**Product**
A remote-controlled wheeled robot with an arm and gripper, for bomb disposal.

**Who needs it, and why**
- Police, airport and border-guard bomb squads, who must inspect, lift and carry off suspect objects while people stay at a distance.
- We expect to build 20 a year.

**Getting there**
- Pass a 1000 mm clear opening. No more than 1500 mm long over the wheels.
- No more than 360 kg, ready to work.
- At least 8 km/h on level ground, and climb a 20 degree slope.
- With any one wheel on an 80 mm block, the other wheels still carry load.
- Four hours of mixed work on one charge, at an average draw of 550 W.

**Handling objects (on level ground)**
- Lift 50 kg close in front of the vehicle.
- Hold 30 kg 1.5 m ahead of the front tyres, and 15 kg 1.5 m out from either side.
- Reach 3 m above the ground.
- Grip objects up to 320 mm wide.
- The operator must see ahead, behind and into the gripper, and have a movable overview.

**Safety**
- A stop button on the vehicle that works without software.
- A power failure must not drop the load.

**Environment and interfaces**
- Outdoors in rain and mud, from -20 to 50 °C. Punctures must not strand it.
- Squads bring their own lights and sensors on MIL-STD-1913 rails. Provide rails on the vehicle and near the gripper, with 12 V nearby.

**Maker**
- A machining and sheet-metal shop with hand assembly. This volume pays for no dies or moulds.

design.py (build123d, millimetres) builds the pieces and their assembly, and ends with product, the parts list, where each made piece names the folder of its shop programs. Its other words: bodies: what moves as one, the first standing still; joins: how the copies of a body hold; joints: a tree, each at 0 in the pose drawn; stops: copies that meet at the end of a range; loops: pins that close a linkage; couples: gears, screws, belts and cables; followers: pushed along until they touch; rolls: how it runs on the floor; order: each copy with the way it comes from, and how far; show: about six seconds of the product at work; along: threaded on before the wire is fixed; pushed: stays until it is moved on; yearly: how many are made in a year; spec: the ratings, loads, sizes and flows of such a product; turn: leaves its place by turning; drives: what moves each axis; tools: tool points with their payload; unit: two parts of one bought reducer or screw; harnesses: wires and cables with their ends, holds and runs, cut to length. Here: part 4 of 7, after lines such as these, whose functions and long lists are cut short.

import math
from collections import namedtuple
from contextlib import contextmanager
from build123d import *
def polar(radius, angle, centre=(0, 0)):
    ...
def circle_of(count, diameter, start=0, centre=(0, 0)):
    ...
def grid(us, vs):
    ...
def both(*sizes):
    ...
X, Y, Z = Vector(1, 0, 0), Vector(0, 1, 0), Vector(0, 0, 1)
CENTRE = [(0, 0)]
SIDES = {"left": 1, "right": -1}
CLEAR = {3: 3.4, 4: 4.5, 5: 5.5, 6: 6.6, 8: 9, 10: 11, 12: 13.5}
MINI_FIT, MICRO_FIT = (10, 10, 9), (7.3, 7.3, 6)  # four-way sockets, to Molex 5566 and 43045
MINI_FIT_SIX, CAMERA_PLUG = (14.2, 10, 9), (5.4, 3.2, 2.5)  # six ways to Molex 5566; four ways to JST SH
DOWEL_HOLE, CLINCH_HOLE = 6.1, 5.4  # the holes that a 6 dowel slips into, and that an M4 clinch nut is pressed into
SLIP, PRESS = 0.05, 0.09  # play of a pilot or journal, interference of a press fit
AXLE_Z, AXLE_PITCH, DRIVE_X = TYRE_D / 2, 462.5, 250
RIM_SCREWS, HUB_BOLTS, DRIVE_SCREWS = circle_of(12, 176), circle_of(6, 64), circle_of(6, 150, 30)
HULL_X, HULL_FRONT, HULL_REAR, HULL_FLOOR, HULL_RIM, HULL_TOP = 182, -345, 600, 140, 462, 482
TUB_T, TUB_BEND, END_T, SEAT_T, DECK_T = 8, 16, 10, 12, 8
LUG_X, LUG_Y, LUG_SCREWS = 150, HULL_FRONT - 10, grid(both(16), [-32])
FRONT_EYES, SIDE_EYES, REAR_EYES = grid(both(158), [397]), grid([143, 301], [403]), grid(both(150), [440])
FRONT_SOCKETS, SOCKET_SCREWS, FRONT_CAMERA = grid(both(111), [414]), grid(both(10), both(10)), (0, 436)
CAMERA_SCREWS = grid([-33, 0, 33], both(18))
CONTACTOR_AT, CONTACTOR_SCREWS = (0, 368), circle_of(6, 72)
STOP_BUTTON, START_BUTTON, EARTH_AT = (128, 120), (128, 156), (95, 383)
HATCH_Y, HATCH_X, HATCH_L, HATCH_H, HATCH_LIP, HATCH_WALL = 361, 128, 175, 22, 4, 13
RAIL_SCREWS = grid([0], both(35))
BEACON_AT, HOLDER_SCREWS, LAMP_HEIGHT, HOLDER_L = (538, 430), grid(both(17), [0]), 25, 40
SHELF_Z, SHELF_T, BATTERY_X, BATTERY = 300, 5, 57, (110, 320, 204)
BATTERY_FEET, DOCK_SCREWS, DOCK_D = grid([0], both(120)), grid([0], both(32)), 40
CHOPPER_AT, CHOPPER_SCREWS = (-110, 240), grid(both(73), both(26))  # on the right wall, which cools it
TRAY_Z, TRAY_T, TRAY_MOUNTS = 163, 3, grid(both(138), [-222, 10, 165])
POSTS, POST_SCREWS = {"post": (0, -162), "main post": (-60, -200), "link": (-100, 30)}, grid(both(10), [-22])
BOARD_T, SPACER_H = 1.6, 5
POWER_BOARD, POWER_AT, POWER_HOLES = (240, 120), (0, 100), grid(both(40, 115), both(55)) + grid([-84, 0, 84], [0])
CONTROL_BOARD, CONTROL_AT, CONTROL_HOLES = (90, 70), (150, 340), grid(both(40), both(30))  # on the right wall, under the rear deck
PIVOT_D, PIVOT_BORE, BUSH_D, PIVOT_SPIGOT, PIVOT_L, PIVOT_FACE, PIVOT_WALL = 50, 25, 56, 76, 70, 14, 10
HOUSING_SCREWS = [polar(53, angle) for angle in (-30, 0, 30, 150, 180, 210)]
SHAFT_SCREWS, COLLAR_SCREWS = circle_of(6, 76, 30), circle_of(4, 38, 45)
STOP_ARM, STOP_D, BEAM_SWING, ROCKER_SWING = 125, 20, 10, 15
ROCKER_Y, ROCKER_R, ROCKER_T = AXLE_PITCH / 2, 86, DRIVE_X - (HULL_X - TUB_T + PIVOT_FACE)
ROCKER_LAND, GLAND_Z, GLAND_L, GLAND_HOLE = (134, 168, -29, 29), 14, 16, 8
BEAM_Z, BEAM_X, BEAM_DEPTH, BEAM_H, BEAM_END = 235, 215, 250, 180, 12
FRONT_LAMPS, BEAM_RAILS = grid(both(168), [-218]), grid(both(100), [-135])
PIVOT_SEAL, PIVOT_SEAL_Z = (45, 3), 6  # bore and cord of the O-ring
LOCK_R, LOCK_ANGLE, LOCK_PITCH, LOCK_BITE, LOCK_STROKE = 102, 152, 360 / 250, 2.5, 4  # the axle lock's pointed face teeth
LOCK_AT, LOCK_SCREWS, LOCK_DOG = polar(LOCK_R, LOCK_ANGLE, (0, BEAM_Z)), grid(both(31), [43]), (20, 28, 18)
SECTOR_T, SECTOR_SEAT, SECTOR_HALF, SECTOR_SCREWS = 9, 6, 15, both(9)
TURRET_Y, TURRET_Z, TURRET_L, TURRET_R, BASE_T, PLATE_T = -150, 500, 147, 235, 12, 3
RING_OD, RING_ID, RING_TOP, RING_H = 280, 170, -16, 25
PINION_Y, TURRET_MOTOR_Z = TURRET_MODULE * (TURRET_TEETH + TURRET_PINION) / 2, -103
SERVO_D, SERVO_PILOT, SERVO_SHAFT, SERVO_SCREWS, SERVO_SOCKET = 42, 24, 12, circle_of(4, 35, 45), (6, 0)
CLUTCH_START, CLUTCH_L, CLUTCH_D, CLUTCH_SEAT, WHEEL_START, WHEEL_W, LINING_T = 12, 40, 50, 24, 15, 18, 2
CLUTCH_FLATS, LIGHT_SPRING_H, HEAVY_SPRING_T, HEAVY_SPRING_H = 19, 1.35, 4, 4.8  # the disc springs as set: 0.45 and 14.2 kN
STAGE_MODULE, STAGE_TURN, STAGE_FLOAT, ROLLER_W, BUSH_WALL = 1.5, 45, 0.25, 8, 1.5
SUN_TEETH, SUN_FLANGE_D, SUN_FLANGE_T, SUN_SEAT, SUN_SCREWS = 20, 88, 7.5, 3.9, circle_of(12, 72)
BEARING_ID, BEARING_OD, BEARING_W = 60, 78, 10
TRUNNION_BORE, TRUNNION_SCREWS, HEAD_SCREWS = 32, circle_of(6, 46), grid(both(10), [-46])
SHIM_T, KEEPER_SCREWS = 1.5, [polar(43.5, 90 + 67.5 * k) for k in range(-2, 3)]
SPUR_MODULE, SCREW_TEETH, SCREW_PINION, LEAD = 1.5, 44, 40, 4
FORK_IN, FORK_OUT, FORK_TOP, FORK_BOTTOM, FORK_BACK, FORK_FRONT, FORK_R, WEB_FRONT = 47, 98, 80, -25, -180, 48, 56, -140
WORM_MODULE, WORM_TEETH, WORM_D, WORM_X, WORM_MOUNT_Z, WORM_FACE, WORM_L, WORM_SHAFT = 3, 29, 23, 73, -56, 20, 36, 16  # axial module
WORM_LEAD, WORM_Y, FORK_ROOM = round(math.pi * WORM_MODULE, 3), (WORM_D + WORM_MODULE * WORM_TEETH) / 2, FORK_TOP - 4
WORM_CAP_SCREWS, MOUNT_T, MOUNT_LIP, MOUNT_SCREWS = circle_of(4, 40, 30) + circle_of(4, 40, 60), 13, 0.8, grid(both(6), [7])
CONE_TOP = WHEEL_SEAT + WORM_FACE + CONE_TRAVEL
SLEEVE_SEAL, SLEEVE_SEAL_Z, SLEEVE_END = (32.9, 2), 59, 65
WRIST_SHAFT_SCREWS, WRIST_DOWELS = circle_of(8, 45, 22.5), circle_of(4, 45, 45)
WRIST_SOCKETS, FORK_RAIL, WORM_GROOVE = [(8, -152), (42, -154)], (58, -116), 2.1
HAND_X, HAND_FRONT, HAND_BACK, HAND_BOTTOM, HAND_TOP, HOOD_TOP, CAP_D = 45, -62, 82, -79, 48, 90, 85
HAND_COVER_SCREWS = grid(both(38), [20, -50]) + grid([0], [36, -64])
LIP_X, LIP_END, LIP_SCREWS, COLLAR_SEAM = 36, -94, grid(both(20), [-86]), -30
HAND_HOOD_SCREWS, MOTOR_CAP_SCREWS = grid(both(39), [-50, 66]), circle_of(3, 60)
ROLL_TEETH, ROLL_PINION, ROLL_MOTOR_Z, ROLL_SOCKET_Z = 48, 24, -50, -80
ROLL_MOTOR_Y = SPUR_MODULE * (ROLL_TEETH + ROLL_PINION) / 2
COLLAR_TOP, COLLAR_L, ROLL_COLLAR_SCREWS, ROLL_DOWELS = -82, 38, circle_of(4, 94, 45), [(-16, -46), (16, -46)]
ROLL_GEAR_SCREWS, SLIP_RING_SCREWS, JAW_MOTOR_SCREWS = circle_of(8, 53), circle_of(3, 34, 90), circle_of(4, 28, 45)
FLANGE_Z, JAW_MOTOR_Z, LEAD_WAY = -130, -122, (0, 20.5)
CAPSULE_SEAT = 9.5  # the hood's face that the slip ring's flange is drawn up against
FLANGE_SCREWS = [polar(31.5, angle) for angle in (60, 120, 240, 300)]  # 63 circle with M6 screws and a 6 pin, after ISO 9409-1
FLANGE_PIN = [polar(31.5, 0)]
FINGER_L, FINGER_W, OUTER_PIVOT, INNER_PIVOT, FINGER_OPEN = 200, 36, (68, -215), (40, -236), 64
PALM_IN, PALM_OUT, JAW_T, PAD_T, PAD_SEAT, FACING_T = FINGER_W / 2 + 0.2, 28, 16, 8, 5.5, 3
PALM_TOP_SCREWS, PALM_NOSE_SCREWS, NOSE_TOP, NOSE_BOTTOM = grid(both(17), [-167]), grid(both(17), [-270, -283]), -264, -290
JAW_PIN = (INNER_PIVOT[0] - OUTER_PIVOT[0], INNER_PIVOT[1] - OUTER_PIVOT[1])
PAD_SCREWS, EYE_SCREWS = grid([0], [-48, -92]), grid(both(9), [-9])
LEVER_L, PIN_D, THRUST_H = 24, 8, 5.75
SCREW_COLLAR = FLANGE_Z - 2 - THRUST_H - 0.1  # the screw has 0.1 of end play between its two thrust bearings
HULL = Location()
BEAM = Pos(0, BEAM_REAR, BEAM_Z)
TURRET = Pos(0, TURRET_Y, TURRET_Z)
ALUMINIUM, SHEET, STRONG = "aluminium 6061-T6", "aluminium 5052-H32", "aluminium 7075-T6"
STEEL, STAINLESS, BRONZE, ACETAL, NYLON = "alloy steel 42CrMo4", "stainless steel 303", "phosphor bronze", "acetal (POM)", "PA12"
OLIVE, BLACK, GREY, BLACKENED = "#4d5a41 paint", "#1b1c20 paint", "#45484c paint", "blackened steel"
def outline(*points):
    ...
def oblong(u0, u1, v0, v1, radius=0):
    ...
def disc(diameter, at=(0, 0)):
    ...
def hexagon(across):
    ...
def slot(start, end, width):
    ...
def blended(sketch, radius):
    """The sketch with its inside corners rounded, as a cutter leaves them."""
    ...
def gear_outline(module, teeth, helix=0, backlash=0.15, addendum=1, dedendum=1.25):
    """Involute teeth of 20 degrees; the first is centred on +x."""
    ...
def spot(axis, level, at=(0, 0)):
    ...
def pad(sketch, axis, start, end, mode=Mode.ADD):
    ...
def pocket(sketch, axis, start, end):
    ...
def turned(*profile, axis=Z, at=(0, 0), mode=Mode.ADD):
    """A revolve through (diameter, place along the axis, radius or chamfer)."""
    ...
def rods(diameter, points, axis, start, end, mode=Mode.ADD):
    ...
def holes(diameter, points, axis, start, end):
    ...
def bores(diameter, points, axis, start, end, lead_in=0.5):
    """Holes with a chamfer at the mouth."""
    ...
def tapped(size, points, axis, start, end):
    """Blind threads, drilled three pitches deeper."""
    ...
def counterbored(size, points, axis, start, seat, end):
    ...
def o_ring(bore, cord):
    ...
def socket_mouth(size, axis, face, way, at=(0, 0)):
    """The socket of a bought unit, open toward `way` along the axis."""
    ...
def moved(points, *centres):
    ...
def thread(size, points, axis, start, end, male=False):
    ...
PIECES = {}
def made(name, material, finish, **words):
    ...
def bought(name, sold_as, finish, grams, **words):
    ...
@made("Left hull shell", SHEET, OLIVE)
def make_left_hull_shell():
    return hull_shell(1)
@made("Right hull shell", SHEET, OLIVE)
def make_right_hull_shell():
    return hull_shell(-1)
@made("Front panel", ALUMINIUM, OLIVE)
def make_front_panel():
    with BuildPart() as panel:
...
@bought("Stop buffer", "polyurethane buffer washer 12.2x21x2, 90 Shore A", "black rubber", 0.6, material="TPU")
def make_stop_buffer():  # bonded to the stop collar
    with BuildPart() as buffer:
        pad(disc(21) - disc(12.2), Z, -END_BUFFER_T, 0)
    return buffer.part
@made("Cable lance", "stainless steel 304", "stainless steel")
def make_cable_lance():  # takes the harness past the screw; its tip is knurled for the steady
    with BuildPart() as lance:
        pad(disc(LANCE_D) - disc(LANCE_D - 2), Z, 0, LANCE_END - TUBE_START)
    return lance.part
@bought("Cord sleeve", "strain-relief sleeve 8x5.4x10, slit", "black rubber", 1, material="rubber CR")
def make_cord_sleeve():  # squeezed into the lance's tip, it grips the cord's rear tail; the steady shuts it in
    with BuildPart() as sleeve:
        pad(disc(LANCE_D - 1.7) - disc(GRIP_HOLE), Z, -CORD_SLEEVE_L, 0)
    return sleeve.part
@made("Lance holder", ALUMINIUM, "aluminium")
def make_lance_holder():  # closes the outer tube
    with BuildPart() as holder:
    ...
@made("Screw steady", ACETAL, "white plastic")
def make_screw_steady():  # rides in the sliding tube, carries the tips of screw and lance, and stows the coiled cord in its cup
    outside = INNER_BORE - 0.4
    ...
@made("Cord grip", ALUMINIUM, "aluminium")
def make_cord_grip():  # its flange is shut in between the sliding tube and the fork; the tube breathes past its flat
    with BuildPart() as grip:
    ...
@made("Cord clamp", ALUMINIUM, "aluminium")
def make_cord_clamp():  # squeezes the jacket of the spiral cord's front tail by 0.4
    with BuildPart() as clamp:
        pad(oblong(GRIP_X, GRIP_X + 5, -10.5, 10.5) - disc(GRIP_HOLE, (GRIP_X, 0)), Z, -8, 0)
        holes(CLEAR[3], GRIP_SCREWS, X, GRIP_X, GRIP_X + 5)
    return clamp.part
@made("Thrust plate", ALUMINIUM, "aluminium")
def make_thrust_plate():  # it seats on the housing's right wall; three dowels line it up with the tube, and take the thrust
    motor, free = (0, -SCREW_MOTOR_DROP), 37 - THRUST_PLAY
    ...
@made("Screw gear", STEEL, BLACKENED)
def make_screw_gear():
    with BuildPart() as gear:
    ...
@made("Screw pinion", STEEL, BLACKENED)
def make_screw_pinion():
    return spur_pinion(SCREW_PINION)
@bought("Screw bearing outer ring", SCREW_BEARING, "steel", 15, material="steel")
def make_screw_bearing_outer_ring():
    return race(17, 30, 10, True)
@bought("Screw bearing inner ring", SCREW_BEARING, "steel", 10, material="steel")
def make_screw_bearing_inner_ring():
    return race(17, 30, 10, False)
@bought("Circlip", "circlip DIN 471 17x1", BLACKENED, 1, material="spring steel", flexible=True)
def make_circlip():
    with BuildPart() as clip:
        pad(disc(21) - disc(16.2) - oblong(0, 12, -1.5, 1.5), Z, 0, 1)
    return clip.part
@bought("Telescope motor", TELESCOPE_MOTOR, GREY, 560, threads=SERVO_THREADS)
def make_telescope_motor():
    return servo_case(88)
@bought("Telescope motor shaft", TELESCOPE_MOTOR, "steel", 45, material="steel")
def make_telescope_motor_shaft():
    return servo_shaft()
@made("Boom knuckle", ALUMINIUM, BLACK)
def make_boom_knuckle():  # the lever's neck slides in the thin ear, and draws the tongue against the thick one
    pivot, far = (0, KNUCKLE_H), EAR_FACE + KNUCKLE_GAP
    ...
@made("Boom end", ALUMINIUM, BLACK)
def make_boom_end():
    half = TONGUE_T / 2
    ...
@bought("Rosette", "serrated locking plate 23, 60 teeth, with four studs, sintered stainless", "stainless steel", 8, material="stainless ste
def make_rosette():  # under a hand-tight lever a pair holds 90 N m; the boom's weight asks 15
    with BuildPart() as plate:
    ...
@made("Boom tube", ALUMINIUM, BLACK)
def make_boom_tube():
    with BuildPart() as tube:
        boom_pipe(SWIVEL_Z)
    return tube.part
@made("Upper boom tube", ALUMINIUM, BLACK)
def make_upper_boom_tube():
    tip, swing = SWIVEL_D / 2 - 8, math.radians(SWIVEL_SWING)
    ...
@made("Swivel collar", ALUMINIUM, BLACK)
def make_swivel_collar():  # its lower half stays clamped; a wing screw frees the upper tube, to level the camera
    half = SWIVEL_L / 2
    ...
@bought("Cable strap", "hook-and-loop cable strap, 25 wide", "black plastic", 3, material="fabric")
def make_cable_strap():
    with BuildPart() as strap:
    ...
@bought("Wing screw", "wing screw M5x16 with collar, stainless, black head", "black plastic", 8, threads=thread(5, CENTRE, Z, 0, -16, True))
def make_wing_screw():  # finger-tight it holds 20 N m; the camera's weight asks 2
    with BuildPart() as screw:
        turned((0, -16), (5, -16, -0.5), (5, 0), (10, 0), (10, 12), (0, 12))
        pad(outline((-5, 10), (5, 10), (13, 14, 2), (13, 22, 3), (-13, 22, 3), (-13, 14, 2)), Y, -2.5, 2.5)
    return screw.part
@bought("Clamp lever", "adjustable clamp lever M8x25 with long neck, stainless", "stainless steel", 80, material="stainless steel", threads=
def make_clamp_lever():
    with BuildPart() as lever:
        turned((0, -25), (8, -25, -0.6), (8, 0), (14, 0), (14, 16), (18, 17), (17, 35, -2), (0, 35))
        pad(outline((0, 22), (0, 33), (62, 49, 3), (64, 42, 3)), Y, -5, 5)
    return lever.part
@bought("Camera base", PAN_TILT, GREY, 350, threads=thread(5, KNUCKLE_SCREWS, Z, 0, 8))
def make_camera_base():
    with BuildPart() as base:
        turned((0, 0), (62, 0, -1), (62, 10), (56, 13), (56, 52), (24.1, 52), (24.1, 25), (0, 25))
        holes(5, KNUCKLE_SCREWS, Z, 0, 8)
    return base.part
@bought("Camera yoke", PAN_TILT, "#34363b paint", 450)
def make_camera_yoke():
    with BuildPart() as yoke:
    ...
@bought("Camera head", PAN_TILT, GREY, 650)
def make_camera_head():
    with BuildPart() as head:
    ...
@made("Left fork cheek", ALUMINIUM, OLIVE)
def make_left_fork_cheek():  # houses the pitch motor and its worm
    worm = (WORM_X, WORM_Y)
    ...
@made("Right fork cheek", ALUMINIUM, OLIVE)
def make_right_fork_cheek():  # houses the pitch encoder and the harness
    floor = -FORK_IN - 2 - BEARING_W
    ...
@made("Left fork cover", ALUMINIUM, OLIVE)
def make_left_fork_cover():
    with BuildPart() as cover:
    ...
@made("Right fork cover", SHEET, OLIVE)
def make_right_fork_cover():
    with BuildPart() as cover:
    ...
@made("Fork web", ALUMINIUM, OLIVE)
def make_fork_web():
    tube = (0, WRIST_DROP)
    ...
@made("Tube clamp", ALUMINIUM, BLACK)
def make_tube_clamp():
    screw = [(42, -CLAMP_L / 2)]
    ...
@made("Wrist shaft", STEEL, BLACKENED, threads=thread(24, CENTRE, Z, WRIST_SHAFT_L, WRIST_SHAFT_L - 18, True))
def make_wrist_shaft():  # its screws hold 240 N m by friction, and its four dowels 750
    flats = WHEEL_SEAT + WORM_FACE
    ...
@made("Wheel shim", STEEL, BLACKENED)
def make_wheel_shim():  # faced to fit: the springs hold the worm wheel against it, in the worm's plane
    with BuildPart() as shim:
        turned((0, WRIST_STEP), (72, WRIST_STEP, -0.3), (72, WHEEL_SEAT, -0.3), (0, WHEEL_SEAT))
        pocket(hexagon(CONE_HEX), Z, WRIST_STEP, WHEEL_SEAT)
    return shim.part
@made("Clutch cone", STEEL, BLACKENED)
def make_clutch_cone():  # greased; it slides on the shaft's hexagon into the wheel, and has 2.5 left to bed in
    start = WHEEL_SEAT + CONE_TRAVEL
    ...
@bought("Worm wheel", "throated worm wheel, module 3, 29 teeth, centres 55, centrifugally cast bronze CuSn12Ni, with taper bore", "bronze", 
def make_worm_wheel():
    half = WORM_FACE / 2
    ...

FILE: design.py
def worm_blank(stock=0):
    """The stock is left on the two journals for grinding."""
    tip, neck, half, seat = WORM_D + 2 * WORM_MODULE, WORM_SHAFT - 0.5, WORM_L / 2, FORK_FRONT - 16
    return [(SERVO_SHAFT, -52.5), (SERVO_SHAFT + 1, -53), (WORM_SHAFT - 1, -53), (WORM_SHAFT + stock, stock / 2 - 52.5), (WORM_SHAFT + stock, -26), (neck, -26), (neck, -half), (tip, -half),
            (tip, half), (neck, half), (neck, seat), (12 + stock, seat), (12 + stock, FORK_FRONT - 1 - stock / 2), (11, FORK_FRONT - 0.5), (0, FORK_FRONT - 0.5), (0, -27), (SERVO_SHAFT, -27)]

@made("Worm", STEEL, "steel")
def make_worm():
    tip, root, flank = WORM_D / 2 + WORM_MODULE, WORM_D / 2 - 1.2 * WORM_MODULE, math.tan(math.radians(20))
    with BuildPart() as worm:
        turned(*worm_blank())
        mouth = WORM_GROOVE / 2 + (tip + 0.5 - root) * flank
        section = Plane.XZ * outline((root, -WORM_GROOVE / 2), (tip + 0.5, -mouth), (tip + 0.5, mouth), (root, WORM_GROOVE / 2))
        groove = Solid.sweep(section.face(), Wire([Edge.make_helix(WORM_LEAD, WORM_LEAD, WORM_D / 2)]), is_frenet=True)
        for turn in range(-3, 3):
            add(Pos(0, 0, turn * WORM_LEAD) * groove, mode=Mode.SUBTRACT)
        holes(4, [(0, WORM_MOUNT_Z + 20)], X, -11, 11)
        tapped(8, CENTRE, Z, FORK_FRONT - 0.5, FORK_FRONT - 12.5)
    return worm.part


WORM_BEARING = "double-row angular contact ball bearing 3201-2RS, 12x32x16"


@bought("Worm bearing outer ring", WORM_BEARING, "steel", 35, material="steel")
def make_worm_bearing_outer_ring():
    return race(12, 32, 16, True)


@bought("Worm bearing inner ring", WORM_BEARING, "steel", 20, material="steel")
def make_worm_bearing_inner_ring():
    return race(12, 32, 16, False)


def make_worm_washer():
    with BuildPart() as washer:
        pad(disc(16) - disc(8.4), Z, 0, 1.6)
    return washer.part


@bought("Worm bush", "wrapped plain bearing bush 16x18x10, PTFE lined", "bronze", 4)
def make_worm_bush():  # keeps the tooth forces off the motor's shaft
    with BuildPart() as bush:
        pad(disc(18.04) - disc(WORM_SHAFT + 0.08), Z, 0, 10)
    return bush.part


@made("Worm cap", ALUMINIUM, OLIVE)
def make_worm_cap():
    with BuildPart() as cap:
        turned((0, 8), (48, 8, -1), (48, 0), (25, 0), (25, 6.5), (0, 6.5))
        holes(CLEAR[3], WORM_CAP_SCREWS, Z, 0, 8)
    return cap.part


@made("Wrist motor mount", ALUMINIUM, "aluminium")
def make_wrist_motor_mount():
    top = FORK_ROOM - WORM_Y
    with BuildPart() as mount:
        pad(oblong(-18, 22, -16.8, top, 2), Z, 0, MOUNT_T)
        bores(SERVO_PILOT + SLIP, CENTRE, Z, 0, 2.5)
        holes(18, CENTRE, Z, 0, MOUNT_T - MOUNT_LIP)  # the bush is shut in between this lip and the motor
        holes(WORM_SHAFT + 0.5, CENTRE, Z, 0, MOUNT_T)
        holes(CLEAR[4], SERVO_SCREWS, Z, 0, MOUNT_T)
        tapped(4, MOUNT_SCREWS, Y, top, top - 7.5)
    return mount.part


@made("Pressure sleeve", STAINLESS, "stainless steel")
def make_pressure_sleeve():  # guides the springs, and presses them onto the cone
    flange, bore = CONE_TOP + 2 * HEAVY_SPRING_H, CLUTCH_SEAT + 0.1
    with BuildPart() as sleeve:
        turned((bore, CONE_TOP + 1.5, -0.5), (35.7, CONE_TOP + 1.5, -0.5), (35.7, flange), (44, flange), (44, flange + 2.4), (36, flange + 2.4), (36, SLEEVE_END, -0.5), (bore, SLEEVE_END))
        pocket(disc(37) - disc(SLEEVE_SEAL[0]), Z, SLEEVE_SEAL_Z - 1.4, SLEEVE_SEAL_Z + 1.4)
    return sleeve.part


@bought("Sleeve seal", "O-ring 32x2, NBR 70", "black rubber", 0.4, material="rubber NBR")
def make_sleeve_seal():
    return o_ring(*SLEEVE_SEAL)


@made("Star nut", STRONG, BLACK, threads=thread(24, CENTRE, Z, 0, 10))
def make_star_nut():  # sets the wrist clutch, once that has been slipped in: 65 N m with a hook spanner, and thread lock
    with BuildPart() as nut:
        pad(disc(56), Z, 0, 10)
        holes(18, circle_of(6, 60), Z, 0, 10)
        holes(24, CENTRE, Z, 0, 10)
    return nut.part


WRIST_MOTOR = "brushless servo gear motor 48 V 150 W with CAN controller, encoder, planetary gearbox 81:1 and 16 N m brake (at the output)"


@bought("Wrist motor", WRIST_MOTOR, GREY, 680, threads=SERVO_THREADS)
def make_wrist_motor():
    return servo_case(90)


@bought("Wrist motor shaft", WRIST_MOTOR, "steel", 45, material="steel")
def make_wrist_motor_shaft():
    return servo_shaft(pinned=True)


# ======== Roll
def hand_outline():
    return outline((-HAND_X, HAND_FRONT), (HAND_X, HAND_FRONT), (HAND_X, HAND_BACK, -10), (-HAND_X, HAND_BACK, -10))


@made("Roll housing", ALUMINIUM, OLIVE)
def make_roll_housing():
    motor, ceiling = (0, ROLL_MOTOR_Y), ROLL_MOTOR_Z - 16
    with BuildPart() as housing:
        pad(hand_outline(), Z, HAND_BOTTOM, HAND_TOP)
        pocket(oblong(-33, 33, HAND_FRONT + 8, HAND_BACK - 5, 14), Z, HAND_TOP, ROLL_MOTOR_Z)
        pocket(disc(79) + disc(43, motor), Z, HAND_BOTTOM, ceiling)
        holes(50, CENTRE, Z, ceiling, ROLL_MOTOR_Z)
        holes(SERVO_PILOT + SLIP, [motor], Z, ceiling, ROLL_MOTOR_Z)
        counterbored(4, moved(SERVO_SCREWS, motor), Z, ceiling, ROLL_MOTOR_Z - 9, ROLL_MOTOR_Z)
        pocket(oblong(-26, 26, -44, 26, 9), Y, HAND_FRONT, HAND_FRONT + 12)
        tapped(4, HAND_COVER_SCREWS[:4] + HAND_COVER_SCREWS[5:], Y, HAND_FRONT, HAND_FRONT + 9)
        holes(4, HAND_COVER_SCREWS[4:5], Y, HAND_FRONT, HAND_FRONT + 9)
        trunnion_seat((0, 0), HAND_X, 12)
        holes(5, TRUNNION_SCREWS, X, -HAND_X, -33)
        bores(BEARING_ID + SLIP, CENTRE, X, HAND_X, HAND_X - 2)
        holes(6, WRIST_SHAFT_SCREWS, X, HAND_X, 33)
        holes(DOWEL_HOLE, WRIST_DOWELS, X, HAND_X, 33)
        tapped(4, HAND_HOOD_SCREWS, Z, HAND_TOP, HAND_TOP - 9)
        tapped(5, ROLL_COLLAR_SCREWS, Z, HAND_BOTTOM, HAND_BOTTOM + 12)
        holes(6, ROLL_DOWELS, Z, HAND_BOTTOM, HAND_BOTTOM + 8)
    return housing.part


@made("Roll housing cover", SHEET, OLIVE)
def make_roll_housing_cover():  # its lip takes a tool holder
    half = [(HAND_X, HAND_TOP, 2), (HAND_X, HAND_BOTTOM, 2), (LIP_X, HAND_BOTTOM, 2), (LIP_X, LIP_END, 3)]
    with BuildPart() as cover:
        pad(outline(*half, *((-x, *rest) for x, *rest in half[::-1])), Y, -PLATE_T, 0)
        holes(CLEAR[4], HAND_COVER_SCREWS, Y, -PLATE_T, 0)
        holes(CLINCH_HOLE, LIP_SCREWS, Y, -PLATE_T, 0)
    return cover.part


@made("Roll floor", SHEET, OLIVE)
def make_roll_floor():  # closes the gear room and keeps the bearings in their collar
    with BuildPart() as floor:
        pad(hand_outline() - disc(BEARING_OD - 5), Z, 0, PLATE_T)
        holes(CLEAR[5], ROLL_COLLAR_SCREWS, Z, 0, PLATE_T)
        holes(6.5, ROLL_DOWELS, Z, 0, PLATE_T)
    return floor.part


@made("Roll hood", NYLON, OLIVE)
def make_roll_hood():
    height, motor = HOOD_TOP - HAND_TOP, (0, ROLL_MOTOR_Y)
    with BuildPart() as hood:
        pad(slot((0, 0), motor, 52), Z, 0, height - 4)
        fillet(hood.edges().group_by(Axis.Z)[-1], 6)
        pad(hand_outline(), Z, 0, 5)
        rods(CAP_D, CENTRE, Z, 0, height)
        holes(46, [motor], Z, 0, height - 8)
        holes(48, CENTRE, Z, height, CAPSULE_SEAT + 4)
        bores(44.6, CENTRE, Z, 0, CAPSULE_SEAT, 1.5)
        holes(22.5, CENTRE, Z, 0, height)
        pocket(slot((0, -20), (0, -31), 13), Z, 0, height - 6)
        holes(CLEAR[3], SLIP_RING_SCREWS, Z, 0, height)
        holes(5, MOTOR_CAP_SCREWS, Z, height, height - 10)
        holes(CLEAR[4], HAND_HOOD_SCREWS, Z, 0, 5)
    return hood.part


@made("Roll collar", ALUMINIUM, OLIVE)
def make_roll_collar():
    with BuildPart() as collar:
        turned((BEARING_OD, 0, -0.5), (112, 0, -1), (112, COLLAR_SEAM + 1), (110, COLLAR_SEAM), (110, -COLLAR_L, -1.5), (72, -COLLAR_L), (72, 4 - COLLAR_L), (BEARING_OD, 4 - COLLAR_L))
        for side in (1, -1):  # flats that pass between the fork's cheeks
            pocket(oblong(side * HAND_X, side * 60, -40, 40), Z, 0, -12.5)
        counterbored(5, ROLL_COLLAR_SCREWS, Z, -COLLAR_L, -12, 0)
        holes(DOWEL_HOLE, ROLL_DOWELS, Z, 0, -8)
    return collar.part


@made("Bearing spacer", ALUMINIUM, "aluminium")
def make_bearing_spacer():
    length = COLLAR_L - 4 - 2 * BEARING_W
    with BuildPart() as spacer:
        turned((71, 0), (BEARING_OD - 0.2, 0, -0.5), (BEARING_OD - 0.2, length, -0.5), (71, length))
    return spacer.part


@made("Roll spindle", STRONG, BLACK)
def make_roll_spindle():
    top, floor = COLLAR_TOP - FLANGE_Z, JAW_MOTOR_Z - FLANGE_Z
    with BuildPart() as spindle:
        turned((20 + SLIP, -2), (40 - SLIP, -2, -0.5), (40 - SLIP, 0), (82, 0), (82, 9, -0.5), (71, 9), (71, 13.5), (65, 13.5), (65, 14), (BEARING_ID, 14), (BEARING_ID, top, -0.5),
               (46, top, -0.5), (46, floor), (20 + SLIP, floor, -0.5))
        counterbored(3, JAW_MOTOR_SCREWS, Z, -2, 2, floor)
        tapped(6, FLANGE_SCREWS, Z, 0, 9.5)
        holes(6, FLANGE_PIN, Z, 0, 9)
        holes(4.5, [LEAD_WAY], Z, -2, floor)
        tapped(3, ROLL_GEAR_SCREWS, Z, top, top - 7.5)
    return spindle.part


@made("Roll gear", STEEL, BLACKENED)
def make_roll_gear():
    with BuildPart() as gear:
        pad(gear_outline(SPUR_MODULE, ROLL_TEETH), Z, 4, 14)
        turned((0, -3), (45.85, -3, -0.5), (45.85, 0), (65, 0), (65, 4), (0, 4))
        holes(43, CENTRE, Z, -3, 14)
        counterbored(3, ROLL_GEAR_SCREWS, Z, 14, 10, 0)
    return gear.part


@made("Roll pinion", STEEL, BLACKENED)
def make_roll_pinion():
    return spur_pinion(ROLL_PINION)


ROLL_MOTOR = "brushless servo gear motor 48 V 100 W with CAN controller, encoder, planetary gearbox 126:1 and 25 N m brake (at the output)"


@bought("Roll motor", ROLL_MOTOR, GREY, 720, threads=SERVO_THREADS)
def make_roll_motor():
    return servo_case(120, ROLL_SOCKET_Z)


@bought("Roll motor shaft", ROLL_MOTOR, "steel", 45, material="steel")
def make_roll_motor_shaft():
    return servo_shaft()


SLIP_RING = "capsule slip ring 22 mm, 8 ways, 10 A, with a twisted pair and a 75 ohm video way"


@bought("Slip ring stator", SLIP_RING, "black plastic", 30)
def make_slip_ring_stator():
    with BuildPart() as stator:
        turned((8.1, -38), (22, -38), (22, 0), (44, 0), (44, 2.5), (0, 2.5), (0, -10), (8.1, -10))
        holes(CLEAR[3], SLIP_RING_SCREWS, Z, 0, 2.5)
    return stator.part


@bought("Slip ring rotor", SLIP_RING, "black plastic", 8)
def make_slip_ring_rotor():
    with BuildPart() as rotor:
        rods(8, CENTRE, Z, -10.1, -48)
    return rotor.part


@made("Nut ring", SHEET, "aluminium")
def make_nut_ring():  # bonded under the slip ring's flange, it takes the screws from the hood
    with BuildPart() as ring:
        pad(disc(43) - disc(22.5), Z, -4, 0)
        holes(3, SLIP_RING_SCREWS, Z, -4, 0)
    return ring.part


@made("Slip ring driver", NYLON, "white plastic")
def make_slip_ring_driver():  # a stirrup on the jaw motor that turns the slip ring's rotor
    with BuildPart() as driver:
        turned((36.3, -10), (42, -10), (42, 8), (30, 45), (14, 45, -0.5), (14, 40), (25, 40), (33, 8), (33, 0), (36.3, 0))
        pocket(oblong(-9, 9, 2, 39, 4), Y, -25, 25)
        pocket(oblong(-4, 4, -12, 6), Y, 0, 25)
    return driver.part


@bought("Rotor coupling", "silicone rubber sleeve 8x14x6", "black rubber", 1, material="silicone rubber")
def make_rotor_coupling():  # turns the rotor without loading its bearings, and pulls out of the driver
    with BuildPart() as sleeve:
        turned((7.9, 0), (14.3, 0, -0.6), (14.3, 6), (7.9, 6))
    return sleeve.part


# ======== Gripper
JAW_MOTOR = "brushless servo gear motor 48 V 80 W with CAN controller and its 120 ohm bus termination, encoder, force sensing and planetary gearbox 66:1"


@bought("Jaw motor", JAW_MOTOR, GREY, 450, threads=thread(3, JAW_MOTOR_SCREWS, Z, 0, -8))
def make_jaw_motor():
    with BuildPart() as motor:
        turned((0, -90), (36, -90, -0.5), (36, 0), (20, 0), (20, 2, -0.3), (SERVO_SHAFT + 0.1, 2), (SERVO_SHAFT + 0.1, -22), (0, -22))
        holes(3, JAW_MOTOR_SCREWS, Z, 0, -8)
        socket_mouth(MICRO_FIT, Z, -90, -1, (0, 4))
    return motor.part


@bought("Jaw motor shaft", JAW_MOTOR, "steel", 45, material="steel")
def make_jaw_motor_shaft():
    return servo_shaft(pinned=True)


@made("Gripper screw", STEEL, BLACKENED, threads=thread(12, CENTRE, Z, NOSE_TOP, -205, True))
def make_gripper_screw():
    with BuildPart() as screw:
        turned((SERVO_SHAFT, -134, -0.5), (17, -134, -0.5), (17, SCREW_COLLAR), (29.5, SCREW_COLLAR), (29.5, -147, -0.5), (20, -147), (20, -160, -1), (12, -160),
               (12, NOSE_TOP, -0.6), (8, NOSE_TOP), (8, NOSE_TOP - 14, -0.5), (0, NOSE_TOP - 14), (0, -152), (SERVO_SHAFT, -152))
        holes(4.8, [(0, JAW_MOTOR_Z - 20)], X, -15, 15)  # it floats on the pin: closing thrusts into the nose, opening into the spindle
    return screw.part


@made("Gripper nut", BRONZE, "bronze", threads=thread(12, CENTRE, Z, -12, 12))
def make_gripper_nut():  # its slots swing the inner links
    with BuildPart() as nut:
        pad(oblong(-26, 26, -12, 12, 3), Y, -9, 9)
        for side in (1, -1):
            pocket(slot((side * 15, 0), (side * 30, 0), PIN_D + 0.1), Y, -9, 9)
        holes(12, CENTRE, Z, -12, 12)
    return nut.part


THRUST_BEARING = "needle thrust bearing AXK 0821 with washers AS 0821 and LS 0821"


@bought("Thrust bearing seat", THRUST_BEARING, "steel", 5, material="steel")
def make_thrust_bearing_seat():
    with BuildPart() as seat:
        pad(disc(21) - disc(8.2), Z, 0, 3)
    return seat.part


@bought("Thrust bearing washer", THRUST_BEARING, "steel", 2, material="steel")
def make_thrust_bearing_washer():
    with BuildPart() as washer:
        pad(disc(21) - disc(8), Z, 3, THRUST_H)
    return washer.part


OPENING_BEARING = "needle thrust bearing AXK 1730 with washers AS 1730 and LS 1730"


@bought("Opening bearing seat", OPENING_BEARING, "steel", 11, material="steel")
def make_opening_bearing_seat():
    with BuildPart() as seat:
        pad(disc(30) - disc(17.2), Z, 0, 3)
    return seat.part


@bought("Opening bearing washer", OPENING_BEARING, "steel", 8, material="steel")
def make_opening_bearing_washer():
    with BuildPart() as washer:
        pad(disc(30) - disc(17), Z, 3, THRUST_H)
    return washer.part


@made("Gripper base", STRONG, BLACK)
def make_gripper_base():
    neck = FLANGE_Z - 22
    with BuildPart() as base:
        rods(82, CENTRE, Z, FLANGE_Z, neck)
        pad(oblong(-34, 34, -PALM_IN, PALM_IN, 3), Z, neck, -180)
        bores(40, CENTRE, Z, FLANGE_Z, FLANGE_Z - 3)
        holes(22, CENTRE, Z, FLANGE_Z, -180)
        holes(30.3, CENTRE, Z, FLANGE_Z, -148)
        counterbored(6, FLANGE_SCREWS, Z, neck, FLANGE_Z - 12, FLANGE_Z)
        holes(6, FLANGE_PIN, Z, FLANGE_Z, FLANGE_Z - 10)
        holes(7.5, [(0, LEAD_WAY[1] + 1.5)], Z, FLANGE_Z, neck)  # lets the camera's plug through
        for side in (1, -1):
            tapped(6, PALM_TOP_SCREWS, Y, side * PALM_IN, side * (PALM_IN - 12))
    return base.part


@made("Palm plate", STRONG, BLACK)
def make_palm_plate():
    half = [(36, -153, 3), (40, -175, 12), (OUTER_PIVOT[0] + 16, OUTER_PIVOT[1] - 2, 11), (40, -256, 20), (23, NOSE_BOTTOM, 4)]
    thick = PALM_OUT - PALM_IN
    with BuildPart() as plate:
        pad(outline(*half, *((-x, *rest) for x, *rest in half[::-1])), Y, 0, thick)
        for start, end in ((-150, -185), (-258, -300)):
            pocket(oblong(-90, 90, start, end), Y, thick, 6)
        pocket(oblong(-3.5, 3.5, -300, -150), Y, 0, 4)  # way for the camera's lead
        holes(PIN_D, [(side * x, z) for side in (1, -1) for x, z in (OUTER_PIVOT, INNER_PIVOT)], Y, 0, thick)
        holes(CLEAR[6], PALM_TOP_SCREWS, Y, 0, thick)
        holes(CLEAR[5], PALM_NOSE_SCREWS, Y, 0, thick)
    return plate.part


@made("Gripper nose", STRONG, BLACK)
def make_gripper_nose():
    with BuildPart() as nose:
        pad(oblong(-23, 23, -PALM_IN, PALM_IN, 2), Z, NOSE_TOP, NOSE_BOTTOM)
        holes(21.3, CENTRE, Z, NOSE_TOP, NOSE_TOP - THRUST_H)
        holes(10, CENTRE, Z, NOSE_TOP, NOSE_BOTTOM)
        for side in (1, -1):
            tapped(5, PALM_NOSE_SCREWS, Y, side * PALM_IN, side * (PALM_IN - 12))
        tapped(3, EYE_SCREWS, Z, NOSE_BOTTOM, NOSE_BOTTOM + 7.5)
    return nose.part


@bought("Gripper camera", "miniature colour camera with LED lamps, 12 V 1 W", BLACK, 25)
def make_gripper_camera():
    with BuildPart() as camera:
        pad(oblong(-18, 18, -14, 10, 3), Z, 0, -6)
        turned((0, -6), (12, -6), (12, -10), (9, -10), (0, -9), at=(0, 3))
        holes(CLEAR[3], EYE_SCREWS, Z, 0, -6)
        socket_mouth(CAMERA_PLUG, Y, 10, 1, (0, -3))
    return camera.part


def finger_link(depth):
    """A bar that hangs from its pivot, forked for the jaw."""
    half = FINGER_W / 2
    pad(slot((0, 0), (0, -FINGER_L), depth), Y, -half, half)
    pocket(oblong(-JAW_T / 2 - 0.2, JAW_T / 2 + 0.2, -FINGER_L - 20, 28 - FINGER_L, 5.5), X, -depth, depth)
    bores(10, CENTRE, Y, -half, half)
    holes(PIN_D, [(0, -FINGER_L)], Y, -half, half)


@made("Outer finger link", STRONG, BLACK)
def make_outer_finger_link():
    with BuildPart() as link:
        finger_link(20)
        pocket(oblong(-14, 14, 38 - FINGER_L, -16, 6.5), X, -10, 6)
    return link.part


LEVER_TIP = polar(LEVER_L, 180 - FINGER_OPEN / 2)


@made("Inner finger link", STRONG, BLACK)
def make_inner_finger_link():
    half = FINGER_W / 2
    with BuildPart() as link:
        pad(blended(slot((0, 0), (0, -60), 18) + slot((0, 0), LEVER_TIP, 18), 7), Y, -half, half)
        finger_link(18)
        pocket(oblong(-9.3, 9.3, -20, 30), X, -40, -9)
        pocket(oblong(-9.3, 9.3, 9, 30), X, -9, 20)
        holes(PIN_D, [LEVER_TIP], Y, -half, half)
    return link.part


@made("Jaw", STRONG, BLACK)
def make_jaw():
    face = PAD_T - OUTER_PIVOT[0]
    with BuildPart() as jaw:
        pad(outline((22, 28, 9), (face + 12, -138, 3), (face, -138), (face, -30, 2), (-50, -28, 11)), Y, -JAW_T / 2, JAW_T / 2)
        bores(10, CENTRE + [JAW_PIN], Y, -JAW_T / 2, JAW_T / 2)
        tapped(4, PAD_SCREWS, X, face, face + 10)
    return jaw.part


def facing_outline(play=0):
    return oblong(-15 - play, 15 + play, -137 - play, -29 + play, 3 + play)


@made("Jaw pad", STEEL, BLACKENED)
def make_jaw_pad():  # the rim of its pocket takes the facing's shear
    with BuildPart() as plate:
        pad(oblong(-17, 17, -139, -27, 3), X, 1, PAD_T)
        pocket(facing_outline(0.2), X, 0, FACING_T)
        counterbored(4, PAD_SCREWS, X, 0, PAD_SEAT, PAD_T)
    return plate.part


@made("Jaw facing", "rubber NBR", "black rubber")
def make_jaw_facing():  # at a friction of 0.7 the jaws hold 460 N with rated torque, and 660 N with the peak
    with BuildPart() as rubber:
        pad(facing_outline(), X, 0, FACING_T)
        holes(8, PAD_SCREWS, X, 0, FACING_T)
        for z in (-36, -60, -70, -80, -104, -114, -124):  # sipes, which let water out
            pocket(slot((-9, z), (9, z), 3), X, 0, FACING_T)
    return rubber.part


def link_pin(length):
    with BuildPart() as pin:
        turned((0, 2), (12, 2, -0.8), (12, 0), (PIN_D - 0.04, 0), (PIN_D - 0.04, -length, -0.4), (0, -length))
        tapped(5, CENTRE, Z, -length, 10 - length)
    return pin.part


@made("Palm pin", STAINLESS, "stainless steel")
def make_palm_pin():
    return link_pin(2 * PALM_OUT)


@made("Jaw pin", STAINLESS, "stainless steel")
def make_jaw_pin():
    return link_pin(FINGER_W)


@bought("Link bush", "wrapped plain bearing bush 8x10x15, PTFE lined", "bronze", 3)
def make_link_bush():
    with BuildPart() as bush:
        pad(disc(10.03) - disc(PIN_D + 0.03), Z, 0, 15)
    return bush.part


# ======== Standard parts
def hexagon_socket(across, top, depth):
    pocket(hexagon(across), Z, top, top - depth)


def make_cap_screw(size, length):
    head, across = {3: (5.5, 2.5), 4: (7, 3), 5: (8.5, 4), 6: (10, 5), 8: (13, 6), 10: (16, 8), 12: (18, 10)}[size]
    with BuildPart() as screw:
        turned((0, -length), (size, -length), (size, 0), (head, 0), (head, size), (0, size))
        hexagon_socket(across, size, 0.55 * size)
    return screw.part


def make_button_screw(size, length):
    head, across = {3: (5.7, 2), 4: (7.6, 2.5), 5: (9.5, 3), 6: (10.5, 4), 8: (14, 5)}[size]
    with BuildPart() as screw:
        turned((0, -length), (size, -length), (size, 0), (head, 0), (head, 0.1 * size), (0.8 * head, 0.4 * size), (0.5 * head, 0.55 * size), (0, 0.55 * size))
        hexagon_socket(across, 0.55 * size, 0.35 * size)
    return screw.part


def make_dowel(size, length):
    with BuildPart() as dowel:
        turned((0, 0), (size, 0, -size / 10), (size, length, -size / 10), (0, length))
    return dowel.part


def make_clinch_nut():
    with BuildPart() as nut:
        turned((4, -0.9), (CLINCH_HOLE, -0.9), (CLINCH_HOLE, 0), (7.9, 0), (7.9, 2), (4, 2))
    return nut.part


def make_insert(size, length):
    with BuildPart() as insert:
        pad(disc(size + 1) - disc(size), Z, 0, -length)
    return insert.part


# ======== Places, in the order of assembly
PLACES, BODIES, JOINS, STEPS = {}, {"hull": []}, [], [[]]


def facing(frame, axis, level, points=CENTRE, turn=0):
    """Places on a face, with their z along the axis."""
    return [frame * Plane(spot(axis, level, p), x_dir=Y if axis.X else X, z_dir=axis).location * Rot(0, 0, turn) for p in points]


def point(frame, x=0, y=0, z=0):
    return [round(v, 4) for v in (frame * Pos(x, y, z)).position]


def heading(frame, way):
    return [round(v, 7) for v in (frame * Pos(way)).position - frame.position]


def numbered(name, body, place):
    PLACES.setdefault(name, []).append(place)
    BODIES.setdefault(body, []).append(f"{name}-{len(PLACES[name])}")
    return BODIES[body][-1]


def way_in(frame, moves):
    """The moves that take a piece out of its place."""
    if len(moves) == 1:
        return {"from": heading(frame, moves[0].normalized()), "travel": round(moves[0].length)}
    return {"path": [heading(frame, move) for move in moves]} if moves else {}


def put(name, body, places, *moves, join=None, **words):
    """One step for each place; the moves are in the piece's own frame."""
    for place in places if isinstance(places, list) else [places]:
        copy = numbered(name, body, place)
        STEPS[-1].append({"put": [copy], **way_in(place, moves), **words})
        if join:
            JOINS.extend([copy, other, join[0]] for other in join[1:])
    return copy

def screws(head, size, length, body, places, draw=20, then=(), grade=None, name=None):
    """A set of screws; `then` is their further way out of a closed room, in the hull's frame; `grade` is the class of high-tensile ones."""
    name = name or f"{head} screw M{size}x{length}, thread lock"
    sold_as = f"{'ISO4762' if head == 'Cap' else 'ISO7380'} M{size}x{length}"
    PIECES[name] = {"bought": f"{sold_as} {grade}", "finish": BLACKENED} if grade else {"bought": sold_as, "finish": "zinc steel" if head == "Cap" else "stainless steel"}
    moves = [Vector(heading(places[0], Z)) * (length + draw), *then]
    STEPS[-1].append({"put": [numbered(name, body, place) for place in places], **way_in(HULL, moves)})
    return BODIES[body][-1]


def dowels(size, length, body, places, pressed_into):
    PIECES[f"Dowel {size}x{length}"] = {"bought": f"ISO2338 {size}x{length}"}
    return put(f"Dowel {size}x{length}", body, places, Z * (length + 10), join=("press", pressed_into))


def torque_pins(body, frame, way, face, points, pressed_into):
    for u, v in points:
        put("Diamond pin", body, facing(frame, way, face, [(u, v)], way.X * math.degrees(math.atan2(v, u))), Z * 30, join=("press", pressed_into))


def unit(members, frame, *moves):
    """The fixed and moving parts of a bought unit, as (name, body, place), go in together."""
    copies = [numbered(*member) for member in members]
    STEPS[-1].append({"put": copies, **way_in(frame, moves)})
    return copies


def bearing(name, outer_body, inner_body, place, *moves):
    # The rings are pressed onto k5 and into N7 seats; most seats are drawn at their nominal size
    return unit([(f"{name} bearing outer ring", outer_body, place), (f"{name} bearing inner ring", inner_body, place)], place, *moves)


def motor(name, body, shaft_body, place, *moves, turn=0):
    return unit([(f"{name} motor", body, place), (f"{name} motor shaft", shaft_body, place * Rot(0, 0, turn))], place, *moves)[1]


@contextmanager
def group(name, frame, *moves):
    """What is built aside, and then goes in as one."""
    STEPS.append([])
    yield
    steps = STEPS.pop()
    STEPS[-1] += [{"group": name, "steps": steps}, {"put": [f"@{name}"], **way_in(frame, moves)}]


def end_screw(body, place):
    put("End washer", body, place, Z * 20)
    screws("Button", 5, 12, body, [place * Pos(0, 0, 2)])


def slip_clutch(body, face):
    """The pulley slips between two linings when the joint is overloaded. It is set on the bench."""
    hub = face * Pos(0, 0, CLUTCH_START)
    with group(f"{body} clutch", hub, Z * 60):
        put("Clutch hub", body, hub)
        for name, level in (("Clutch lining", WHEEL_START + WHEEL_W), ("Motor pulley", WHEEL_START), ("Clutch lining", WHEEL_START - LINING_T),
                            ("Clutch plate", 10), ("Light disc spring", 10 - LIGHT_SPRING_H), ("Clutch nut", 3 - LIGHT_SPRING_H)):
            put(name, body, hub * Pos(0, 0, level), Z * -45)
    end_screw(body, hub * Pos(0, 0, CLUTCH_L - 5))


def sun_turn(stage, ring_turn):
    """Where the sun's flange stands when the ring stands at this angle to the inner link."""
    return STAGE_TURN - (ring_turn - STAGE_TURN) * stage.ring / SUN_TEETH + 180 / SUN_TEETH


def sun_gear(name, output, way, face):
    body, flange = f"{name.lower()} sun", facing(output, way, face)[0]
    put("Sun flange", body, flange, Z * 100)
    screws("Button", 6, 10, body, facing(flange, Z, SUN_SEAT, SUN_SCREWS), 40, grade="10.9", name="Sun flange screw M6x10, thread lock")  # tightened to 12 N m
    put(f"{name} sun", body, facing(output, X, 0, turn=180 / SUN_TEETH), Z * (100 * way.X))


def planet_set(name, stage, frame, inner_link, outer_link, ring_turn):
    """The carrier with its bearing and planets."""
    place = facing(frame, X, 0, turn=STAGE_TURN)[0]
    carrier = put(f"{name} carrier", inner_link, place)
    outer, inner = bearing(name, outer_link, inner_link, place * Pos(0, 0, roller_seat(stage)), Z * -50)
    JOINS.extend([[outer, f"{name} ring gear-1", "press"], [inner, carrier, "press"]])
    turn = (180 + (ring_turn - STAGE_TURN) * stage.ring) / stage.planet
    for k, at in enumerate(planet_places(stage)):
        body, pin = f"{name.lower()} planet {k + 1}", facing(place, Z, stage.floor + STAGE_FLOAT, [at], turn + 90 * k)[0]
        with group(body, pin, Z * -40):
            planet = put(f"{name} planet", body, pin)
            put(f"{name} planet bush", body, pin, Z * 40, join=("press", planet))
    return carrier


def trunnion(frame, face, turning, carrying):
    """Bearing, hollow trunnion and encoder on the right side of a joint."""
    seat, floor = facing(frame, -X, 2 - face)[0], -face - 4 - BEARING_W
    put("Trunnion spacer", turning, seat, Z * 90)
    outer, inner = bearing("Joint", carrying[0], turning, seat * Pos(0, 0, 6), Z * 80)
    JOINS.append([outer, carrying[1], "press"])
    put("Bearing keeper", carrying[0], carrying[2] * Pos(floor, 0, 0), X * -70)
    screws("Button", 3, 6, carrying[0], facing(carrying[2], -X, floor - SHIM_T, KEEPER_SCREWS))
    copy = put("Trunnion", turning, seat, Z * 90, join=("press", inner))
    screws("Cap", 5, 25, turning, facing(seat, Z, 16, TRUNNION_SCREWS))
    put("Encoder ring", turning, seat * Pos(0, 0, 17.5), Z * 70, join=("glue", copy))
    put("Encoder head", carrying[0], carrying[2] * Pos(floor, 0, 0), X * -70)
    screws("Cap", 3, 16, carrying[0], facing(carrying[2], -X, floor - 10, HEAD_SCREWS))


def rail(body, place, length):
    put("Accessory rail", body, place, Z * 20)
    screws("Cap", 4, length, body, facing(place, Z, 4, RAIL_SCREWS))


LAMP_FEET = {}


def lamp_holder(name, body, foot, wall, *then):
    """The lamp is screwed into its holder on the bench, while its leads are free."""
    with group(f"lamp {len(LAMP_FEET) + 1}", foot, Z * 30):
        put("Lamp holder", body, foot)
        LAMP_FEET[put(name, body, facing(foot, -Y, -HOLDER_L / 2, [(0, LAMP_HEIGHT)]), Z * 30)] = foot
    screws("Cap", 5, 20, body, facing(foot, -Z, -wall, HOLDER_SCREWS), 50, then)


TIES = {}


def tie_mount(name, body, carrier, places, lift=8, then=()):
    """A mount for a cable tie; the bundle runs along its x."""
    copy = put("Tie mount", body, places, Z * 8, *(Vector(heading(places[0].inverse(), move)) for move in then), join=("glue", carrier))
    TIES[name] = {"tie": copy, "at": point(places[0], z=lift), "along": heading(places[0], X)}


# ---- Hull, welded and then fitted out
LEFT_WALL = put("Left hull shell", "hull", HULL)
TUB = LEFT_WALL, put("Right hull shell", "hull", HULL, X * -30, join=("weld", LEFT_WALL))
SHELF = put("Battery shelf", "hull", Pos(0, HATCH_Y, SHELF_Z), Z * 200, join=("weld", *TUB))
PANEL = put("Front panel", "hull", Pos(0, HULL_FRONT, 0), Y * -30, join=("weld", *TUB))
put("Rear panel", "hull", Pos(0, HULL_REAR - END_T, 0), Y * 30, join=("weld", *TUB))
put("Top frame", "hull", Pos(0, 0, HULL_RIM), Z * 30, join=("weld", *TUB, PANEL, "Rear panel-1"))
INSIDE_FRONT = HULL_FRONT + END_T
PIVOTS = {"beam": facing(HULL, -Y, INSIDE_FRONT, [(0, BEAM_Z)])[0],
          "left rocker": facing(HULL, X, HULL_X - TUB_T, [(ROCKER_Y, AXLE_Z)])[0],
          "right rocker": facing(HULL, -X, TUB_T - HULL_X, [(ROCKER_Y, AXLE_Z)], 180)[0]}
FROM_BAY = {"beam": (Z * -60, Y * 330), "left rocker": (Z * -45, X * -300, Y * 350), "right rocker": (Z * -45, X * 300, Y * 350)}
OUT_OF_BAY = {"beam": (Z * 330,), "left rocker": (Y * -300, Z * 350), "right rocker": (Y * -300, Z * 350)}
for carrier, pivot in PIVOTS.items():
    with group(f"{carrier} pivot", pivot, *FROM_BAY[carrier]):
        housing = put("Pivot housing", "hull", pivot)
        put("Pivot bush", "hull", facing(pivot, Z, 10) + facing(pivot, -Z, -PIVOT_L), Z * 40, join=("press", housing))
    screws("Cap", 8, 20, "hull", facing(pivot, -Z, -12, HOUSING_SCREWS), 70, OUT_OF_BAY[carrier])
    put("Stop pin", "hull", facing(pivot, Z, END_T if carrier == "beam" else TUB_T, grid(both(STOP_ARM), [0])), Z * 20)
LOCK = Pos(LOCK_AT[0], INSIDE_FRONT, LOCK_AT[1])
with group("axle lock", LOCK, Y * 60, Z * 240):
    unit([("Axle lock", "hull", LOCK), ("Lock bolt", "lock bolt", LOCK)], LOCK)
    put("Lock dog", "lock bolt", PIVOTS["beam"] * Pos(0, 0, LOCK_DOG[2] - BOLT_END) * Rot(0, 0, LOCK_ANGLE), Z * 30)
screws("Button", 8, 16, "hull", facing(LOCK, -Y, 4.5 - END_T, LOCK_SCREWS))
CONTACTOR = facing(HULL, Y, INSIDE_FRONT, [CONTACTOR_AT])[0]
put("Contactor", "hull", CONTACTOR, Z * 40, Y * -170)
screws("Button", 5, 16, "hull", facing(CONTACTOR, -Z, -END_T, CONTACTOR_SCREWS))
screws("Button", 6, 10, "hull", facing(HULL, -Y, HULL_FRONT, [EARTH_AT]))  # takes an earthing strap
put("Front camera", "hull", facing(HULL, -Y, HULL_FRONT, [FRONT_CAMERA]), Z * 40)
screws("Button", 4, 16, "hull", facing(HULL, -Y, HULL_FRONT - 6, moved(CAMERA_SCREWS, FRONT_CAMERA)))
put("Front socket", "hull", facing(HULL, -Y, HULL_FRONT, FRONT_SOCKETS), Z * 20)
screws("Button", 3, 10, "hull", facing(HULL, -Y, HULL_FRONT - 3, moved(SOCKET_SCREWS, *FRONT_SOCKETS)))
put("Towing eye", "hull", facing(HULL, -Y, HULL_FRONT, FRONT_EYES) + facing(HULL, Y, HULL_REAR, REAR_EYES), Z * 30)
for side in (1, -1):
    put("Towing eye", "hull", facing(HULL, X * side, side * HULL_X, SIDE_EYES), Z * 30)
    lamp_holder("Rear beacon", "hull", facing(HULL, X * side, side * HULL_X, [BEACON_AT], 90)[0], TUB_T, Z * 120)
    lug = Pos(side * LUG_X, LUG_Y, HULL_TOP)
    put("Front lug", "hull", lug, Y * -30)
    screws("Cap", 6, 20, "hull", facing(lug, -Y, -2, LUG_SCREWS))

# ---- Suspension and wheel drives
AXLES = {}


def wheel_drive(wheel, carrier, place, screw_length):
    AXLES[wheel] = carrier, place
    unit([("Wheel drive", carrier, place), ("Wheel hub", wheel, place)], place, Z * 70)
    screws("Cap", 8, screw_length, carrier, facing(place, Z, 12, DRIVE_SCREWS))


def pivot_shaft(carrier, travel):
    shaft = put("Pivot shaft", carrier, PIVOTS[carrier], Z * travel)
    screws("Cap", 8, 20, carrier, facing(PIVOTS[carrier], Z, PIVOT_FACE + PIVOT_WALL + 10, SHAFT_SCREWS))
    put("Pivot seal", carrier, PIVOTS[carrier] * Pos(0, 0, PIVOT_SEAL_Z), Z * -100)
    gland = put("Pivot gland", carrier, PIVOTS[carrier] * Pos(0, 0, GLAND_Z), Z * travel, join=("press", shaft))
    TIES[f"{carrier} gland"] = {"by": gland, "at": point(PIVOTS[carrier], z=GLAND_Z + GLAND_L / 2), "along": heading(PIVOTS[carrier], Z)}


def pivot_collar(carrier):
    collar = facing(PIVOTS[carrier], -Z, -PIVOT_L - 4)[0]
    put("Pivot collar", carrier, collar, *(Vector(move.X, -move.Y, -move.Z) for move in FROM_BAY[carrier]))
    screws("Cap", 5, 16, carrier, facing(collar, Z, 6, COLLAR_SCREWS), then=OUT_OF_BAY[carrier])


with group("front axle", HULL, Y * -110):
    BEAM_BOX = put("Front beam", "beam", BEAM)
    put("Beam end plate", "beam", BEAM * Pos(BEAM_X, 0, 0), X * 30, join=("weld", BEAM_BOX))
    put("Beam end plate", "beam", BEAM * Pos(-BEAM_X - BEAM_END, 0, 0), X * -30, join=("weld", BEAM_BOX))
    for foot in facing(BEAM, Z, BEAM_H / 2, FRONT_LAMPS):
        lamp_holder("Front lamp", "beam", foot, PIVOT_WALL, X * (-foot.position.X / 2), Y * -80)
    sector = facing(BEAM, Y, SECTOR_T - SECTOR_SEAT, turn=-LOCK_ANGLE)[0]
    put("Lock sector", "beam", sector, Z * 20)
    screws("Button", 5, 8, "beam", facing(sector, -Z, SECTOR_SEAT - SECTOR_T - PIVOT_WALL, [polar(LOCK_R, angle) for angle in SECTOR_SCREWS]), then=(Y * -100, Z * -30, Y * -150))
    pivot_shaft("beam", 360)
    tie_mount("beam", "beam", BEAM_BOX, facing(BEAM, Z, PIVOT_WALL - BEAM_H / 2, [(0, -140)], -90), 9)
    for hand, side in SIDES.items():
        place = facing(HULL, X * side, side * DRIVE_X, [(-AXLE_PITCH, AXLE_Z)], 90 - 90 * side)[0]
        put("Drive adapter", "beam", place, Z * 30)
        wheel_drive(f"front {hand} wheel", "beam", place, 45)
pivot_collar("beam")
for hand, side in SIDES.items():
    carrier = f"{hand} rocker"
    tray = PIVOTS[carrier] * Pos(0, 0, PIVOT_FACE)
    with group(carrier, tray, Z * 110):
        rocker = put("Rocker", carrier, tray)
        pivot_shaft(carrier, 170)
        for axle, way in (("middle", -side), ("rear", side)):
            tie_mount(f"{axle} {hand}", carrier, rocker, facing(tray, Z, PIVOT_WALL, [(way * 105, 0)], 90 - 90 * way))
            put("Rocker land", carrier, facing(tray, Z, ROCKER_T, turn=90 - 90 * way), Z * 20, join=("glue", rocker))
            wheel_drive(f"{axle} {hand} wheel", carrier, tray * Pos(way * ROCKER_Y, 0, ROCKER_T) * Rot(0, 0, 90 - 90 * way), 25)
    pivot_collar(carrier)

# ---- Electronics
TRAY = Pos(0, 0, TRAY_Z)
POWER = Pos(*POWER_AT, TRAY_Z + TRAY_T + SPACER_H)


def board(name, body, place, mounting, screw_length, then=()):
    onward = [Vector(heading(place.inverse(), move)) for move in then]
    put("Board spacer", body, facing(place, Z, -SPACER_H, mounting), Z * 20, *onward)
    put(name, body, place, Z * 30, *onward)
    screws("Cap", 3, screw_length, body, facing(place, Z, BOARD_T, mounting), then=then)


put("Tray mount", "hull", facing(HULL, Z, HULL_FLOOR + TUB_T, TRAY_MOUNTS), Z * 350)
with group("electronics", HULL, Z * 145, Y * 350, Z * 200):
    put("Electronics tray", "hull", TRAY)
    board("Power board", "hull", POWER, POWER_HOLES, 10)
    for (name, at), lift, turn in zip(POSTS.items(), (8, 11, 7), (-90, -90, 180)):
        foot = TRAY * Pos(*at, TRAY_T)
        post = put("Cable post", "hull", foot, Z * 20)
        screws("Cap", 3, 6, "hull", facing(foot, Z, 3, POST_SCREWS))
        tie_mount(name, "hull", post, facing(foot, Y, 0, [(0, 95)], turn), lift)
    for name, at, lift in (("main rear", (-48, -45), 11), ("main front", (-58, -130), 11), ("beam feed", (10, -85), 9), ("arm feed", (38, -60), 8),
                           ("turret feed", (78, -10), 8)):
        tie_mount(name, "hull", "Electronics tray-1", facing(TRAY, Z, TRAY_T, [at], 90), lift)
screws("Cap", 6, 10, "hull", facing(TRAY, Z, TRAY_T, TRAY_MOUNTS))
WALL_X = HULL_X - TUB_T
board("Control board", "hull", facing(HULL, X, SPACER_H - WALL_X, [CONTROL_AT])[0], CONTROL_HOLES, 10, (X * 40, Z * 220))
CHOPPER, DOCKS = facing(HULL, X, -WALL_X, [CHOPPER_AT])[0], facing(HULL, Z, SHELF_Z, grid(both(BATTERY_X), [HATCH_Y]))
put("Brake chopper", "hull", CHOPPER, Z * 40, Y * 300)
screws("Cap", 3, 8, "hull", facing(CHOPPER, Z, 4.5, CHOPPER_SCREWS), then=(Z * 300,))
for dock in DOCKS:
    put("Battery dock", "hull", dock, Z * 220)
    screws("Button", 5, 10, "hull", facing(dock, Z, 4, DOCK_SCREWS), 200)
for name, carrier, axis, level, at, turn in (
        ("chopper", TUB[1], X, -WALL_X, (0, 240), 0),
        ("left pivot", SHELF, -Z, SHELF_Z - SHELF_T, (26, 198), 90), ("right pivot", SHELF, -Z, SHELF_Z - SHELF_T, (-26, 198), 90),
        ("left battery", SHELF, -Z, SHELF_Z - SHELF_T, (0, 215), 90), ("right battery", SHELF, -Z, SHELF_Z - SHELF_T, (-100, 215), 90),
        ("buttons", LEFT_WALL, -X, WALL_X, (150, 368), 0), ("bay front", LEFT_WALL, -X, WALL_X, (230, 350), 0), ("bay rear", LEFT_WALL, -X, WALL_X, (480, 350), 0),
        ("wall middle", LEFT_WALL, -X, WALL_X, (-10, 280), 0), ("wall front", LEFT_WALL, -X, WALL_X, (-250, 350), 60), ("slewing", LEFT_WALL, -X, WALL_X, (-150, 380), 90),
        ("coil rear", TUB[1], X, -WALL_X, (25, 330), 180), ("coil middle", TUB[1], X, -WALL_X, (-110, 355), 170), ("coil front", TUB[1], X, -WALL_X, (-245, 378), 180),
        ("front panel", PANEL, Y, INSIDE_FRONT, (-64, 446), 0), ("rear panel", "Rear panel-1", -Y, HULL_REAR - END_T, (-20, 424), 0)):
    tie_mount(name, "hull", carrier, facing(HULL, axis, level, [at], turn), 9 if carrier == SHELF else 6.5, (Y * -75 if carrier == SHELF else axis * 90, Z * 300))

# ---- Turret seat with slewing ring and drive
RING, STOP_RING = TURRET * Pos(0, 0, RING_TOP), Pos(0, TURRET_Y, HULL_TOP + SEAT_T)
TURRET_DRIVE = TURRET * Pos(0, PINION_Y, TURRET_MOTOR_Z)
